Builders of small indoor robots need a drive wheel that lets a chassis go forwards, sideways and diagonally, or spin on the spot, without steering. The product is a mecanum wheel: a powered wheel with free, slanted rollers round its rim. A robot uses four, two of each hand, each on its own motor. The wheel should push equally well forwards and sideways, run smoothly on hard, flat floors in dusty indoor air, and need no oiling. A worn roller must be replaceable with hand tools.

The wheel bolts to an existing motor coupling, which has a 14 mm spigot, a flange up to 32 mm across and M4 screws on two 16 mm squares, turned 45 degrees to each other (eight positions on a 22.6 mm circle).

The maker is a general metal and plastics firm. It has moulding, machining, press and laser shops, and regular suppliers of castings, extrusions, rubber, heat treatment, plating, painting and standard parts.

| Item | Target or limit |
|---|---|
| Yearly volume | 20,000 wheels, half of each hand |
| Rolling diameter, set by the chassis | 100 ± 1 mm |
| Overall width | 42 mm at most |
| Mass | 350 g at most |
| Load on one wheel, at any point of its turn | 150 N without permanent set |
| Motor torque at stall, both ways | 2.5 Nm |
| Wheel speed | up to 200 rpm |
| Rise and fall of the hub over one turn, unloaded | 0.5 mm at most |
| Gap from the floor to everything but the rollers, unloaded | 2 mm at least |

The designer's answer:

**What the floor does to one roller**

Equal push forwards and sideways puts the roller axles at 45° to the wheel's axis. A free roller can push only along its axle. At stall the wheel pushes 2,500 / 50 = 50 N at the rim, so the thrust along the roller is 50 / sin 45° = 71 N. Under 150 N this asks for a friction of about 0.5, which calls for a soft tread.

The worst moment is when the floor is under a roller's end, because one end then carries nearly everything. The load itself then adds 150 × sin 20° × sin 45° = 36 N of thrust. Running sideways, the roller on the floor makes 100 / 19.5 / cos 45° = 7.25 turns for each turn of the wheel, or 1,450 rpm at 200 rpm.

**Nine rollers, held at both ends**

| Choice | Taken | Set aside, and why |
|---|---|---|
| Roller support | A tab at each end | An arm through the middle: a half-roller overhangs by 18 mm, and 150 × 18 / 2.65 gives about 1,000 MPa in a 3 mm axle. The arm also leaves a gap in the tread. |
| Number of rollers | Nine | Eight of this length: the hub's rise and fall grows from 0.13 to 0.27 mm. Ten of this diameter: their axles pass 18.0 mm apart, but the barrels need about 18.7 there. |
| Roller bearing | Two ball bearings | Plain nylon bore: at a friction of 0.2, (150 × 0.2 × 1.5 + 71 × 0.2 × 2.3) / 9.75 = 8 N of drag, against a 50 N push. |
| Frame | Two dished plates on a short hub | Flat plates with folded tabs: the hub grows to about 25 mm. The thrust's 50 N sideways part bends a 7.5 mm tongue at 50 × 17 / 2.8 = 300 MPa before the wheel's load is added. |

**A barrel that draws a circle**

The roller is 19.5 mm across at the middle, 15.3 mm at the ends and 39 mm long, with its axis 40.25 mm from the wheel's centre. Its crown therefore runs at 40.25 + 9.75 = 50 mm. One arc of about 90 mm radius keeps the outline close to the rolling circle.

Rollers hand over 20° from their middles. For the last 2.6° the floor is on the rounded edge, and the radius there is 49.95 mm. A roller that stayed on its curve would be about 45 mm long and would use nearly all the permitted width to cure a 0.05 mm dip. Neighbouring rollers clear each other by 1.6 mm.

**Bearings in a 15 mm roller end**

A 3 × 9 × 4 mm bearing leaves 1.5 mm of wall in a core 12 mm across at its ends, and the tread over it is 1.65 mm thick. A 10 mm bearing would leave only 1 mm of core.

With the floor at the roller's end, the nearer bearing takes at most 150 × (17.5 + 19.2) / 35 = 157 N. The stall thrust tilts the roller and adds 71 × 7.7 / 35 = 16 N, so the total is about 175 N. The bearing's static rating is about 190 N, too close to call on round figures: the supplier's exact rating must be confirmed before release.

Thrust passes from the core's shoulder through the bearing and a shim into one tab. The shim touches only the inner ring. Two 0.8 mm shims leave 0.25 mm of end play between the coated tabs. Shims of 0.6 to 1.0 mm take up the scatter of the pressings.

**One plate for both ends and both hands**

Each plate has nine arms. An arm is a V-shaped trough whose two flanks become tabs, one square to a right-hand roller's axle and the other to a left-hand one's. One pressing therefore serves all four positions, 40,000 a year, and half its tabs stay empty.

The two plates' arms must stand half a pitch, 20°, apart. Eight screw holes at 45° against nine arms at 40° give settings in 5° steps, and a half turn between the plates gives the 20°.

Each plate is held by four M4 screws, in alternate bosses of the hub. At 2 Nm a screw clamps with about 2,500 N. Friction then holds 4 × 2,500 × 0.15 × 0.022 = 33 Nm per plate, against 2.5 Nm. An M4 × 10 screw through 1.5 mm of sheet engages 8.5 mm of thread.

**Pieces and how they are made**

| Piece | Material | Process | What it asks of the shape |
|---|---|---|---|
| Side plate, 2 | S355 steel, 1.5 mm, powder coated | Drawn, trimmed, pierced, restruck; tab holes pierced last | One thickness, inside radii of at least 1.2 mm, no undercut; bare metal on the hub's face, at the screws and in the axle holes |
| Hub, 1 | Aluminium 6061-T6 | Extruded profile, sawn, turned, drilled and tapped | One section all along; pocket and bore are turned |
| Roller core, 9 | PA6-GF30 | Injection moulded | Draft from the middle to both ends |
| Roller tread, 9 | TPU, 80 Shore A | Moulded over the core | Parting at the largest diameter |
| Axle, 9 | Stainless steel 420, 48 HRC | Headed, grooved, hardened, ground | Plain pin with two grooves |

Bought parts are 18 shielded bearings MR93ZZ, 18 shims, 18 E-clips DIN 6799 size 1.9, and eight M4 × 10 small-head screws with a locking patch.

**Putting it together**

1. Mould the treads over the cores and press in the bearings by their outer rings.
2. Screw one plate to the hub.
3. Add the second plate in a fixture that holds both plates by their tabs, and tighten its screws.
4. Set each roller between its tabs with its shims on a dummy pin, and push the pin out with the axle.
5. Check for 0.1 to 0.4 mm of end play, change a shim if needed, and snap on the clips.

A worn roller comes out the same way: one clip off, axle drawn, shims kept.

**Check against the brief**

| Target | Verdict |
|---|---|
| 20,000 a year, both hands | Met: repeat tooling throughout, and one set of pieces for both hands, but for the masking of the plates |
| Rolling diameter 100 ± 1 mm | Met: 100 mm, and 100.16 mm over the moulding seam |
| Width 42 mm | Met: 38.2 mm, over the rollers' ends |
| Mass 350 g | Met: nine rollers with axles 139 g, plates 110 g, hub 22 g and screws 13 g make about 285 g |
| 150 N without set | To be tested: an estimated 190 MPa in an arm, against a yield of 355 MPa; bearing at 157 of 190 N |
| 2.5 Nm at stall | To be tested: an estimated 280 MPa in an arm together with full load; bearing at 175 of 190 N |
| 200 rpm | Met: 1,450 rpm, and about 1,800 on a roller's thin end, where these ball bearings allow tens of thousands |
| Rise and fall 0.5 mm | Not shown yet: 0.13 mm as drawn, from 49.95 to 50.08 mm with the seam; the scatter of tabs, fits and treads must be added up and stay within the other 0.37 mm |
| 2 mm from the floor to all but the rollers | Met: 3.1 mm, at the tabs' rims |
| Coupling | Met: 14 mm bore, eight 4.3 mm holes, 35.8 mm clear for the flange |
| No oiling; roller changed with hand tools | To be tested: shielded bearings; clips and pins only. Shields leave a gap, so a run in dusty air must show whether rubber seals are needed |

**An open point, and trade-offs I accept**

- The arms have no fatigue reserve if full load and stall torque act together for long. A bump of about 1.9 times the rated load begins to bend them. Open: the buyer has to give the duty, and a fatigue sum must then show whether the sheet has to be thicker.
- The bearings are near their static rating, so door sills will dent the races at full load; the brief asks for flat floors only.
- No dowel locates the plates, so a plate that is refitted must be lined up again.
- The shims are loose and must go back between the same two tabs.
- The tread is fed through its thin end, so its crown may sink by some hundredths of a millimetre.
- The empty tabs' holes are coated and need a 3.1 mm drill before a plate changes hand.

design.py (build123d, millimetres) builds the pieces and their assembly, and ends with product, the parts list, where each made piece names the folder of its shop programs. Its other words: bodies: what moves as one, the first standing still; joins: how the copies of a body hold; joints: a tree, each at 0 in the pose drawn; order: each copy with the way it comes from, and how far; show: about six seconds of the product at work; stands: false if it is held, hung or bolted down; mounted: what a wall, door or bench holds; spins: how it spins; part_of: the larger machine; carries: the load of its use; yearly: how many are made in a year; spec: the ratings, loads, sizes and flows of such a product.

FILE: design.py
"""Mecanum wheel, 100 mm: nine barrel rollers at 45 degrees between two pressed plates on a spoked hub."""

from math import asin, atan, cos, hypot, radians, sin, sqrt, tan

from build123d import *


# Wheel
WHEEL_D, ROLLERS = 100, 9
SLANT = 45  # roller axis to wheel axis
FIRST_ROLLER = 15  # degrees from +x
RATED_LOAD, RATED_TORQUE = 150, 2.5  # N, and Nm at the motor's stall

# Roller
ROLLER_D, ROLLER_END_D, ROLLER_L, ROLLER_EDGE_R = 19.5, 15.3, 39, 0.4  # the barrel follows the rolling circle
SEAM_W, SEAM_H = 0.3, 0.08  # the mould's parting line
CORE_D = 12
CORE_BORE, CORE_DRAFT = 7.8, 0.75  # the shoulder touches the outer ring only
COLLAR_W, COLLAR_H, COLLAR_DRAFT = 2, 0.8, 3  # keys the tread along the core
SEAT_FIT, SEAT_LEAD = 0.08, 0.2  # the seat is this much under the bearing, on the diameter

# Ball bearing MR93ZZ, flush with the roller's end; shim; E-clip DIN 6799
BEARING_BORE, BEARING_D, BEARING_CHAMFER = 3, 9, 0.15
BEARING_W, INNER_RING_D, OUTER_RING_BORE, SHIELD_SUNK, BALL_D, BALL_CIRCLE = 4, 4.6, 7.8, 0.25, 1.6, 5.8
SHIM_D, SHIM_T = 6, 0.8  # the usual one of five, 0.6 to 1.0; all thicker than the clip's groove is wide, so the axle slides through
CLIP_BORE, CLIP_D, CLIP_T, CLIP_MOUTH = 1.9, 4.5, 0.5, 1.6

# Axle
AXLE_D, AXLE_L, AXLE_CHAMFER = 2.98, 48, 0.25  # a slip fit in the bearings
GROOVE_W = CLIP_T + 0.05  # DIN 6799
CLIP_PLAY = 0.25  # between each groove and its coated tab: the axle floats, and the clips only keep it in
END_PLAY = 0.25  # of a roller between its coated tabs, set by the shims

# Side plate
SHEET, COAT = 1.5, 0.07  # masked: the face on the hub, the four screws' holes and seats, the axles' holes
DISH_R, DISH_ANGLE = 26.3, 59  # foot of the cone and its slope
DISH_FILLET = 1.2  # the least inside radius for this steel
NOTCH_R, NOTCH_FILLET = 31.2, 2  # the cone's edge between two arms
ARM_TO_ROLLER = 30  # degrees from an arm's middle to the middle of its roller
TROUGH_R, CREST_R = 4, 4
TAB_R, TAB_TAPER, TAB_NECK, NECK_R = 3.75, 3, 3.7, 2
TAB_HOLE = 3.1  # a slip fit for the axle
OPENING_D, LOBE_R, LOBE_FILLET = 40.4, 3.9, 1.5
BOLTS, BOLT_CIRCLE, BOLT_HOLE = 8, 44, 4.1  # close holes: the screws centre the plate

# Hub
HUB_L, WEB_T = 12, 6
DRUM_D, SCREW_BOSS_D = 45, 8
POCKET_D, POCKET_R = 35.8, 0.8
SPOKE_W, WINDOW_R = 2.4, 1.1
CENTRE_BOSS_D, WEB_LOBE_R = 24.6, 3.3
BORE, BORE_CHAMFER, WEB_SQUARE = 14, 0.2, 16  # the robot-kit coupling face: H8 for a 14 mm spigot, M4 on two 16 mm squares
WEB_HOLE = 4.3  # ISO 273 fine

# Socket cap screw M4 with a small head
SCREW_D, SCREW_PITCH, HEAD_D, HEAD_H, HEAD_R, KEY, KEY_LEAD = 4, 0.7, 6, 4, 0.4, 3, 0.3
SCREW_L, KEY_DEPTH = 10, 2.2

# Worked out
PITCH = 360 / ROLLERS
PITCH_R = (WHEEL_D - ROLLER_D) / 2
WEB_CIRCLE = WEB_SQUARE * sqrt(2)
BEARING_Z = ROLLER_L / 2 - BEARING_W  # these four along the axle, from its middle
SHIM_Z = BEARING_Z + BEARING_W
TAB_Z = SHIM_Z + SHIM_T + END_PLAY / 2 + COAT
GROOVE_Z = TAB_Z + SHEET + COAT + CLIP_PLAY
FACE_Z = HUB_L / 2 + SHEET  # a plate's outer face, from the wheel's middle
THRUST = 1000 * RATED_TORQUE / (WHEEL_D / 2) / sin(radians(SLANT))  # N along the axle of the roller on the floor
SIDEWAYS_RATIO = WHEEL_D / ROLLER_D / cos(radians(SLANT))  # turns of that roller to one of the wheel, running sideways
FALL = atan(sin(radians(ARM_TO_ROLLER)) * tan(radians(SLANT)))  # an arm's trough falls outward by this
FLANK = asin(cos(radians(ARM_TO_ROLLER)) * sin(radians(SLANT)))  # and its flanks, the tabs, rise by this


def roller_place(angle, hand=1):
    """A roller's middle, seen from the wheel's: x points outward, z along the axle."""
    return Rot(0, 0, angle) * Pos(PITCH_R, 0, 0) * Rot(hand * SLANT, 0, 0)


# The outer faces of the two tabs of the arm on +x; the spare one serves a wheel of the other hand.
TAB, SPARE_TAB = (Plane(roller_place(hand * ARM_TO_ROLLER, hand)).offset(TAB_Z + SHEET) for hand in (1, -1))


def dish_point(r, depth):
    """(r, z) at a depth in the sheet, square under the point of the cone's outer face that lies at r."""
    slope = radians(DISH_ANGLE)
    return r + depth * sin(slope), FACE_Z + (r - DISH_R) * tan(slope) - depth * cos(slope)


def under_sheet(depth):
    """All that lies under the plate's outer face (depth 0) or inner face (depth SHEET), with the trough of the arm on +x."""
    rise, reach = 16, WHEEL_D / 2
    foot = Vector(DISH_R + depth * tan(radians(DISH_ANGLE / 2)), FACE_Z - depth)
    top = foot + Vector(rise / tan(radians(DISH_ANGLE)), rise)
    trough = Plane((0, 0, (TAB_Z + SHEET - depth) / cos(radians(SLANT))), x_dir=(0, 1, 0), z_dir=(cos(FALL), 0, -sin(FALL)))
    with BuildPart() as solid:
        with BuildSketch(Plane.XZ) as dish:
            Polygon((0, 0), (reach, 0), (reach, top.Y), top, foot, (0, foot.Y), align=None)
            fillet(dish.vertices().sort_by_distance(foot)[0], DISH_FILLET + depth)
        revolve(axis=Axis.Z)
        with BuildSketch(trough) as vee:
            Polygon((0, 0), (reach, reach * tan(FLANK)), (-reach, reach * tan(FLANK)), align=None)
            fillet(vee.vertices().sort_by(Axis.Y)[0], TROUGH_R + depth)
        extrude(amount=WHEEL_D, mode=Mode.SUBTRACT)
        fillet(cuts_through_cone(solid), CREST_R - depth)
    return solid.part


def cuts_through_cone(builder):
    """The edges where other faces run through a cone at a slant."""
    return builder.faces().filter_by(GeomType.CONE).edges().filter_by(lambda edge: edge.geom_type not in (GeomType.CIRCLE, GeomType.LINE))


def arm_outline():
    """What the trim leaves of one ninth of the plate: the dish up to the notches, and both tabs, with edges square to the sheet."""
    taper = radians(TAB_TAPER)
    across = Vector(-sin(radians(ARM_TO_ROLLER)), -cos(radians(ARM_TO_ROLLER)) * cos(radians(SLANT)))  # square to the trough
    shoulder, neck = Vector(sin(taper), cos(taper)) * TAB_R, Vector(-TAB_NECK, -TAB_R)
    root, end = shoulder - Vector(cos(taper), -sin(taper)) * 18, neck + across * 10
    over, under = dish_point(NOTCH_R, -SHEET), dish_point(NOTCH_R, 2 * SHEET)
    with BuildPart() as outline:
        with BuildSketch(TAB.offset(SHEET)) as tab:
            with BuildLine():
                ThreePointArc(shoulder, (TAB_R, 0), (0, -TAB_R))
                Polyline((0, -TAB_R), neck, end, (root.X, end.Y), root, shoulder)
            make_face()
            fillet(tab.vertices().sort_by_distance(neck)[0], NECK_R)
        extrude(amount=-12)
        with BuildSketch(Plane.XZ):
            Polygon((0, 0), (under[0], 0), under, over, (0, over[1]), align=None)
        revolve(axis=Axis.Z, revolution_arc=PITCH / 2)
        split(bisect_by=Plane.ZX)
        fillet(cuts_through_cone(outline), NOTCH_FILLET)
        mirror(about=Plane.ZX)
    return outline.part


def opening():
    """The scalloped opening of the plates, which the hub's drum follows."""
    with BuildSketch() as outline:
        Circle(OPENING_D / 2)
        with PolarLocations(BOLT_CIRCLE / 2, BOLTS):
            Circle(LOBE_R, mode=Mode.SUBTRACT)
        fillet(outline.vertices(), LOBE_FILLET)
    return outline.sketch


def make_side_plate():
    """About the wheel's middle, with one arm and one hole on +x."""
    with BuildPart() as arm:
        add(under_sheet(0))
        add(arm_outline(), mode=Mode.INTERSECT)
        add(under_sheet(SHEET), mode=Mode.SUBTRACT)
        with Locations(TAB, SPARE_TAB):
            Hole(TAB_HOLE / 2, depth=2 * SHEET)
    with BuildPart() as plate:
        with PolarLocations(0, ROLLERS):
            add(arm.part)
        with BuildSketch():
            add(opening())
            with PolarLocations(BOLT_CIRCLE / 2, BOLTS):
                Circle(BOLT_HOLE / 2)
        extrude(amount=FACE_Z, mode=Mode.SUBTRACT)
    return plate.part


def hub_section():
    """The extruded profile: drum, screw bosses, spokes and centre boss, with eight windows between them."""
    with BuildSketch() as windows:
        add(opening())
        Circle(CENTRE_BOSS_D / 2, mode=Mode.SUBTRACT)
        with PolarLocations(WEB_CIRCLE / 2, BOLTS):
            Circle(WEB_LOBE_R, mode=Mode.SUBTRACT)
            Rectangle(BOLT_CIRCLE / 2, SPOKE_W, align=(Align.MIN, Align.CENTER), mode=Mode.SUBTRACT)
        fillet(windows.vertices().filter_by(lambda corner: hypot(corner.X, corner.Y) < BOLT_CIRCLE / 2 - LOBE_R + 0.5), WINDOW_R)
    with BuildSketch() as section:
        Circle(DRUM_D / 2)
        with PolarLocations(BOLT_CIRCLE / 2, BOLTS):
            Circle(SCREW_BOSS_D / 2)
        fillet(section.vertices(), LOBE_FILLET)
        add(windows.sketch, mode=Mode.SUBTRACT)
    return section.sketch


def make_hub():
    with BuildPart() as hub:
        add(hub_section())
        extrude(amount=HUB_L / 2, both=True)
        with BuildSketch(Plane.XZ) as pocket:
            with Locations((0, WEB_T - HUB_L / 2)):
                Rectangle(POCKET_D / 2, HUB_L, align=Align.MIN)
            fillet(pocket.vertices().group_by(Axis.X)[-1], POCKET_R)
        revolve(axis=Axis.Z, mode=Mode.SUBTRACT)
        Hole(BORE / 2)
        chamfer(hub.edges(Select.LAST).filter_by(GeomType.CIRCLE), BORE_CHAMFER)
        with PolarLocations(WEB_CIRCLE / 2, BOLTS):
            Hole(WEB_HOLE / 2)
        with PolarLocations(BOLT_CIRCLE / 2, BOLTS):
            Hole(SCREW_D / 2)  # M4 through
    return hub.part


def core_outside():
    """Half of the core's outer profile, (r, z) from the collar to the end."""
    r = CORE_D / 2 + ROLLER_L / 2 * tan(radians(CORE_DRAFT))
    return [(r + COLLAR_H, 0), (r + COLLAR_H - COLLAR_W / 2 * tan(radians(COLLAR_DRAFT)), COLLAR_W / 2),
            (r, COLLAR_W / 2 + COLLAR_H), (CORE_D / 2, ROLLER_L / 2)]


def make_roller_core():
    seat, end = (BEARING_D - SEAT_FIT) / 2, ROLLER_L / 2
    with BuildPart() as core:
        with BuildSketch(Plane.XZ):
            Polygon(*core_outside(), (seat + SEAT_LEAD, end), (seat, end - SEAT_LEAD), (seat, BEARING_Z), (CORE_BORE / 2, BEARING_Z),
                    (CORE_BORE / 2 - BEARING_Z * tan(radians(CORE_DRAFT)), 0), align=None)
            mirror(about=Plane.XZ)
        revolve(axis=Axis.Z)
    return core.part


def make_roller_tread():
    crown, corner = (ROLLER_D / 2, SEAM_W / 2), (ROLLER_END_D / 2, ROLLER_L / 2)
    with BuildPart() as tread:
        with BuildSketch(Plane.XZ) as profile:
            with BuildLine():
                Polyline(corner, *core_outside()[::-1], (ROLLER_D / 2 + SEAM_H, 0), crown)
                TangentArc(crown, corner, tangent=(0, 1))
            make_face()
            fillet(profile.vertices().sort_by_distance(corner)[0], ROLLER_EDGE_R)
            mirror(about=Plane.XZ)
        revolve(axis=Axis.Z)
    return tread.part


def make_axle():
    with BuildPart() as axle:
        Cylinder(AXLE_D / 2, AXLE_L)
        chamfer(axle.edges().filter_by(GeomType.CIRCLE), AXLE_CHAMFER)
        with BuildSketch(Plane.XY.offset(GROOVE_Z), Plane.YX.offset(GROOVE_Z)):
            Circle(AXLE_D)
            Circle(CLIP_BORE / 2, mode=Mode.SUBTRACT)
        extrude(amount=GROOVE_W, mode=Mode.SUBTRACT)
    return axle.part


def ring(outside, bore, width):
    with BuildPart() as plain:
        with BuildSketch():
            Circle(outside / 2)
            Circle(bore / 2, mode=Mode.SUBTRACT)
        extrude(amount=width)
    return plain.part


def make_bearing_inner_ring():
    with BuildPart() as inner:
        add(ring(INNER_RING_D, BEARING_BORE, BEARING_W))
        with Locations((0, 0, BEARING_W / 2)):
            Torus(BALL_CIRCLE / 2, BALL_D / 2 + 0.01, mode=Mode.SUBTRACT)
    return inner.part


def make_bearing_outer_ring():
    with BuildPart() as outer:  # one solid with both shields and the row of balls
        add(ring(BEARING_D, INNER_RING_D + 0.1, BEARING_W))
        chamfer(outer.edges().filter_by(GeomType.CIRCLE).group_by(Edge.radius)[-1], BEARING_CHAMFER)
        with Locations((0, 0, 0), (0, 0, BEARING_W)):
            Cylinder(OUTER_RING_BORE / 2, 2 * SHIELD_SUNK, mode=Mode.SUBTRACT)
        with Locations((0, 0, BEARING_W / 2)):
            Torus(BALL_CIRCLE / 2, BALL_D / 2)
    return outer.part


def make_shim():
    return ring(SHIM_D, BEARING_BORE + 0.06, SHIM_T)


def make_e_clip():
    """Three lugs sit in the groove; the mouth opens toward -x."""
    with BuildPart() as clip:
        with BuildSketch():
            Circle(CLIP_D / 2)
            Circle(CLIP_BORE / 2, mode=Mode.SUBTRACT)
            Rectangle(CLIP_D, CLIP_MOUTH, align=(Align.MAX, Align.CENTER), mode=Mode.SUBTRACT)
            Polygon((0, 0), (-CLIP_D / 2, CLIP_MOUTH), (-CLIP_D / 2, -CLIP_MOUTH), align=None, mode=Mode.SUBTRACT)
            for start in (40, -85):
                SlotArc(CenterArc((0, 0), CLIP_D / 4, start, 45), CLIP_D / 7, mode=Mode.SUBTRACT)
        extrude(amount=CLIP_T)
    return clip.part


def make_screw():
    with BuildPart() as screw:
        Cylinder(HEAD_D / 2, HEAD_H, align=(Align.CENTER, Align.CENTER, Align.MIN))
        fillet(screw.edges().sort_by(Axis.Z)[-1], HEAD_R)
        Cylinder(SCREW_D / 2, SCREW_L, align=(Align.CENTER, Align.CENTER, Align.MAX))
        chamfer(screw.edges().sort_by(Axis.Z)[0], 0.65 * SCREW_PITCH)
        with BuildSketch(Plane.XY.offset(HEAD_H)):
            RegularPolygon(KEY / 2, 6, major_radius=False)
        extrude(amount=-KEY_DEPTH, mode=Mode.SUBTRACT)
        with Locations((0, 0, HEAD_H)):
            CounterSinkHole(KEY / 4, KEY / 2 + KEY_LEAD, depth=KEY_DEPTH / 2, counter_sink_angle=90)
    return screw.part


CENTRE_Z = -(roller_place(0) * make_roller_tread()).bounding_box().min.Z
CENTRE, FLIP = Pos(0, 0, CENTRE_Z), Rot(180, 0, 0)
PLACES = [CENTRE * roller_place(FIRST_ROLLER + k * PITCH) for k in range(ROLLERS)]
ENDS = [place * end for place in PLACES for end in (Location(), FLIP)]  # upper, then lower end of each roller
UPPER = CENTRE * Rot(0, 0, FIRST_ROLLER + 6 * PITCH - ARM_TO_ROLLER)  # the plates' +x holes lie opposite, for either hand
LOWER = CENTRE * Rot(0, 0, FIRST_ROLLER + ARM_TO_ROLLER) * FLIP
HOLES = list(PolarLocations(BOLT_CIRCLE / 2, BOLTS))

if __name__ == "__main__":
    hub, plate, screw = make_hub(), make_side_plate(), make_screw()
    core, tread, axle = make_roller_core(), make_roller_tread(), make_axle()
    inner, outer, shim, clip = make_bearing_inner_ring(), make_bearing_outer_ring(), make_shim(), make_e_clip()
    assembly = Compound(children=[
        CENTRE * hub,  # Hub-1
        UPPER * plate,  # Side plate-1
        LOWER * plate,  # Side plate-2
        *[UPPER * hole * Pos(0, 0, FACE_Z) * screw for hole in HOLES[::2]],  # Screw
        *[LOWER * hole * Pos(0, 0, FACE_Z) * screw for hole in HOLES[1::2]],  # Screw
        *[place * core for place in PLACES],  # Roller core
        *[place * tread for place in PLACES],  # Roller tread
        *[place * axle for place in PLACES],  # Axle
        *[end * Pos(0, 0, BEARING_Z) * outer for end in ENDS],  # Bearing outer ring
        *[end * Pos(0, 0, BEARING_Z) * inner for end in ENDS],  # Bearing inner ring
        *[end * Pos(0, 0, SHIM_Z) * shim for end in ENDS],  # Shim
        *[end * Pos(0, 0, GROOVE_Z + (GROOVE_W - CLIP_T) / 2) * clip for end in ENDS],  # E-clip
    ])

AXES = {n: Plane(place) for n, place in enumerate(PLACES, 1)}
BEARING = {"bought": "ball bearing MR93ZZ 3 x 9 x 4", "material": "bearing steel 100Cr6", "finish": "steel"}


def pair(name, n):
    """The copies at the upper and the lower end of roller n."""
    return [f"{name}-{2 * n - 1}", f"{name}-{2 * n}"]


def roller_steps(n):
    along, outward = AXES[n].z_dir, AXES[n].x_dir
    bearings = zip(pair("Bearing outer ring", n), pair("Bearing inner ring", n))
    return [
        {"group": f"roller {n}", "steps": [
            {"put": [f"Roller core-{n}"]},
            {"put": [f"Roller tread-{n}"], "from": along, "travel": ROLLER_L + 5},  # not pushed on but moulded over the core
            *[{"put": rings, "from": along * way, "travel": 10} for rings, way in zip(bearings, (1, -1))],
            *[{"put": [shim], "from": along * way, "travel": 10} for shim, way in zip(pair("Shim", n), (1, -1))]]},
        {"put": [f"@roller {n}"], "from": outward, "travel": 30},  # a dummy pin carries the shims until the axle pushes it out
        {"put": [f"Axle-{n}"], "from": along, "travel": AXLE_L + 5},
        {"put": pair("E-clip", n), "from": outward, "travel": 15}]


product = {
    "name": "Mecanum wheel, 100 mm",
    "yearly": 20000,
    "part_of": "mobile robot",
    "stands": False,
    "mounted": ["Hub-1"],  # bolted to the coupling on the robot's motor
    "pieces": {
        "Hub": {"folder": "hub", "material": "aluminium 6061-T6", "finish": "aluminium",
                "threads": [{"male": False, "d": SCREW_D, "pitch": SCREW_PITCH, "from": hole.position + (0, 0, HUB_L / 2),
                             "to": hole.position - (0, 0, HUB_L / 2)} for hole in HOLES]},
        "Side plate": {"folder": "side_plate", "material": "structural steel S355", "finish": "#1478f5 paint"},
        "Roller core": {"folder": "roller_core", "material": "PA6-GF30", "finish": "#2c2c30 plastic"},
        "Roller tread": {"folder": "roller_tread", "material": "TPU", "finish": "#38383d rubber"},  # 80 Shore A
        "Axle": {"folder": "axle", "material": "stainless steel 420", "finish": "stainless steel"},  # 48 HRC
        "Bearing outer ring": {**BEARING, "grams": 0.9},
        "Bearing inner ring": {**BEARING, "grams": 0.3},
        "Shim": {"bought": f"shim ring {BEARING_BORE} x {SHIM_D} x {SHIM_T}, steel", "material": "steel strip, cold rolled", "finish": "steel", "grams": 0.13},
        "E-clip": {"bought": f"DIN6799 {CLIP_BORE}", "finish": "stainless steel"},
        "Screw": {"bought": "socket cap screw M4x10, small head 6 x 4, A2, with thread-locking patch",  # tightened to 2 Nm
                  "material": "stainless steel 304", "finish": "stainless steel", "grams": 1.6,
                  "threads": [{"male": True, "d": SCREW_D, "pitch": SCREW_PITCH, "from": [0, 0, 0], "to": [0, 0, -SCREW_L]}]},
    },
    # The axles are clipped into the tabs, and stand with the wheel with their shims and inner rings
    "bodies": {"wheel": ["Hub-1"], **{f"roller {n}": [f"Roller core-{n}", f"Roller tread-{n}", *pair("Bearing outer ring", n)] for n in AXES}},
    "joins": [*[[f"Roller tread-{n}", f"Roller core-{n}", "overmould"] for n in AXES],
              *[[copy, f"Roller core-{n}", "press"] for n in AXES for copy in pair("Bearing outer ring", n)],  # up to the shoulder; shim and tab keep it in
              *[[copy, f"Axle-{n}", "snap"] for n in AXES for copy in pair("E-clip", n)]],
    "joints": [{"name": f"roller {n}", "type": "hinge", "on": "wheel", "moves": f"roller {n}", "at": axis.origin, "axis": axis.z_dir}
               for n, axis in AXES.items()],
    "spins": {"axis": [0, 0, 1], "at": [0, 0, CENTRE_Z]},  # the robot's motor turns it by the hub, all round and both ways
    # A fixture holds the plates in line while they are screwed tight; a roller with under 0.1 or over 0.4 of end play gets other shims
    "order": [
        {"put": ["Hub-1"]},
        {"put": ["Side plate-2"], "from": [0, 0, -1], "travel": 20},
        {"put": [f"Screw-{n}" for n in (5, 6, 7, 8)], "from": [0, 0, -1], "travel": 25},
        {"put": ["Side plate-1"], "from": [0, 0, 1], "travel": 20},
        {"put": [f"Screw-{n}" for n in (1, 2, 3, 4)], "from": [0, 0, 1], "travel": 25},
        *[step for n in AXES for step in roller_steps(n)]],
    "carries": [{"on": ["Roller tread-1"], "newtons": RATED_LOAD, "way": -AXES[1].x_dir}],  # the floor under one roller
    "spec": {"size": [WHEEL_D, WHEEL_D, 39.5], "grams": 300,
             "mates": [["Hub-1", f"holes {WEB_SQUARE}"]],
             "loads": [{"on": "Roller tread-1", "newtons": RATED_LOAD, "way": -AXES[1].x_dir},
                       {"on": "Roller tread-1", "newtons": round(THRUST), "way": AXES[1].z_dir}]},
    "show": [{"move": {"spin": 180}, "seconds": 2, "steady": True},
             {"move": {"spin": 0, **{f"roller {n}": round(180 * SIDEWAYS_RATIO) for n in AXES}}, "seconds": 4, "steady": True}],
}
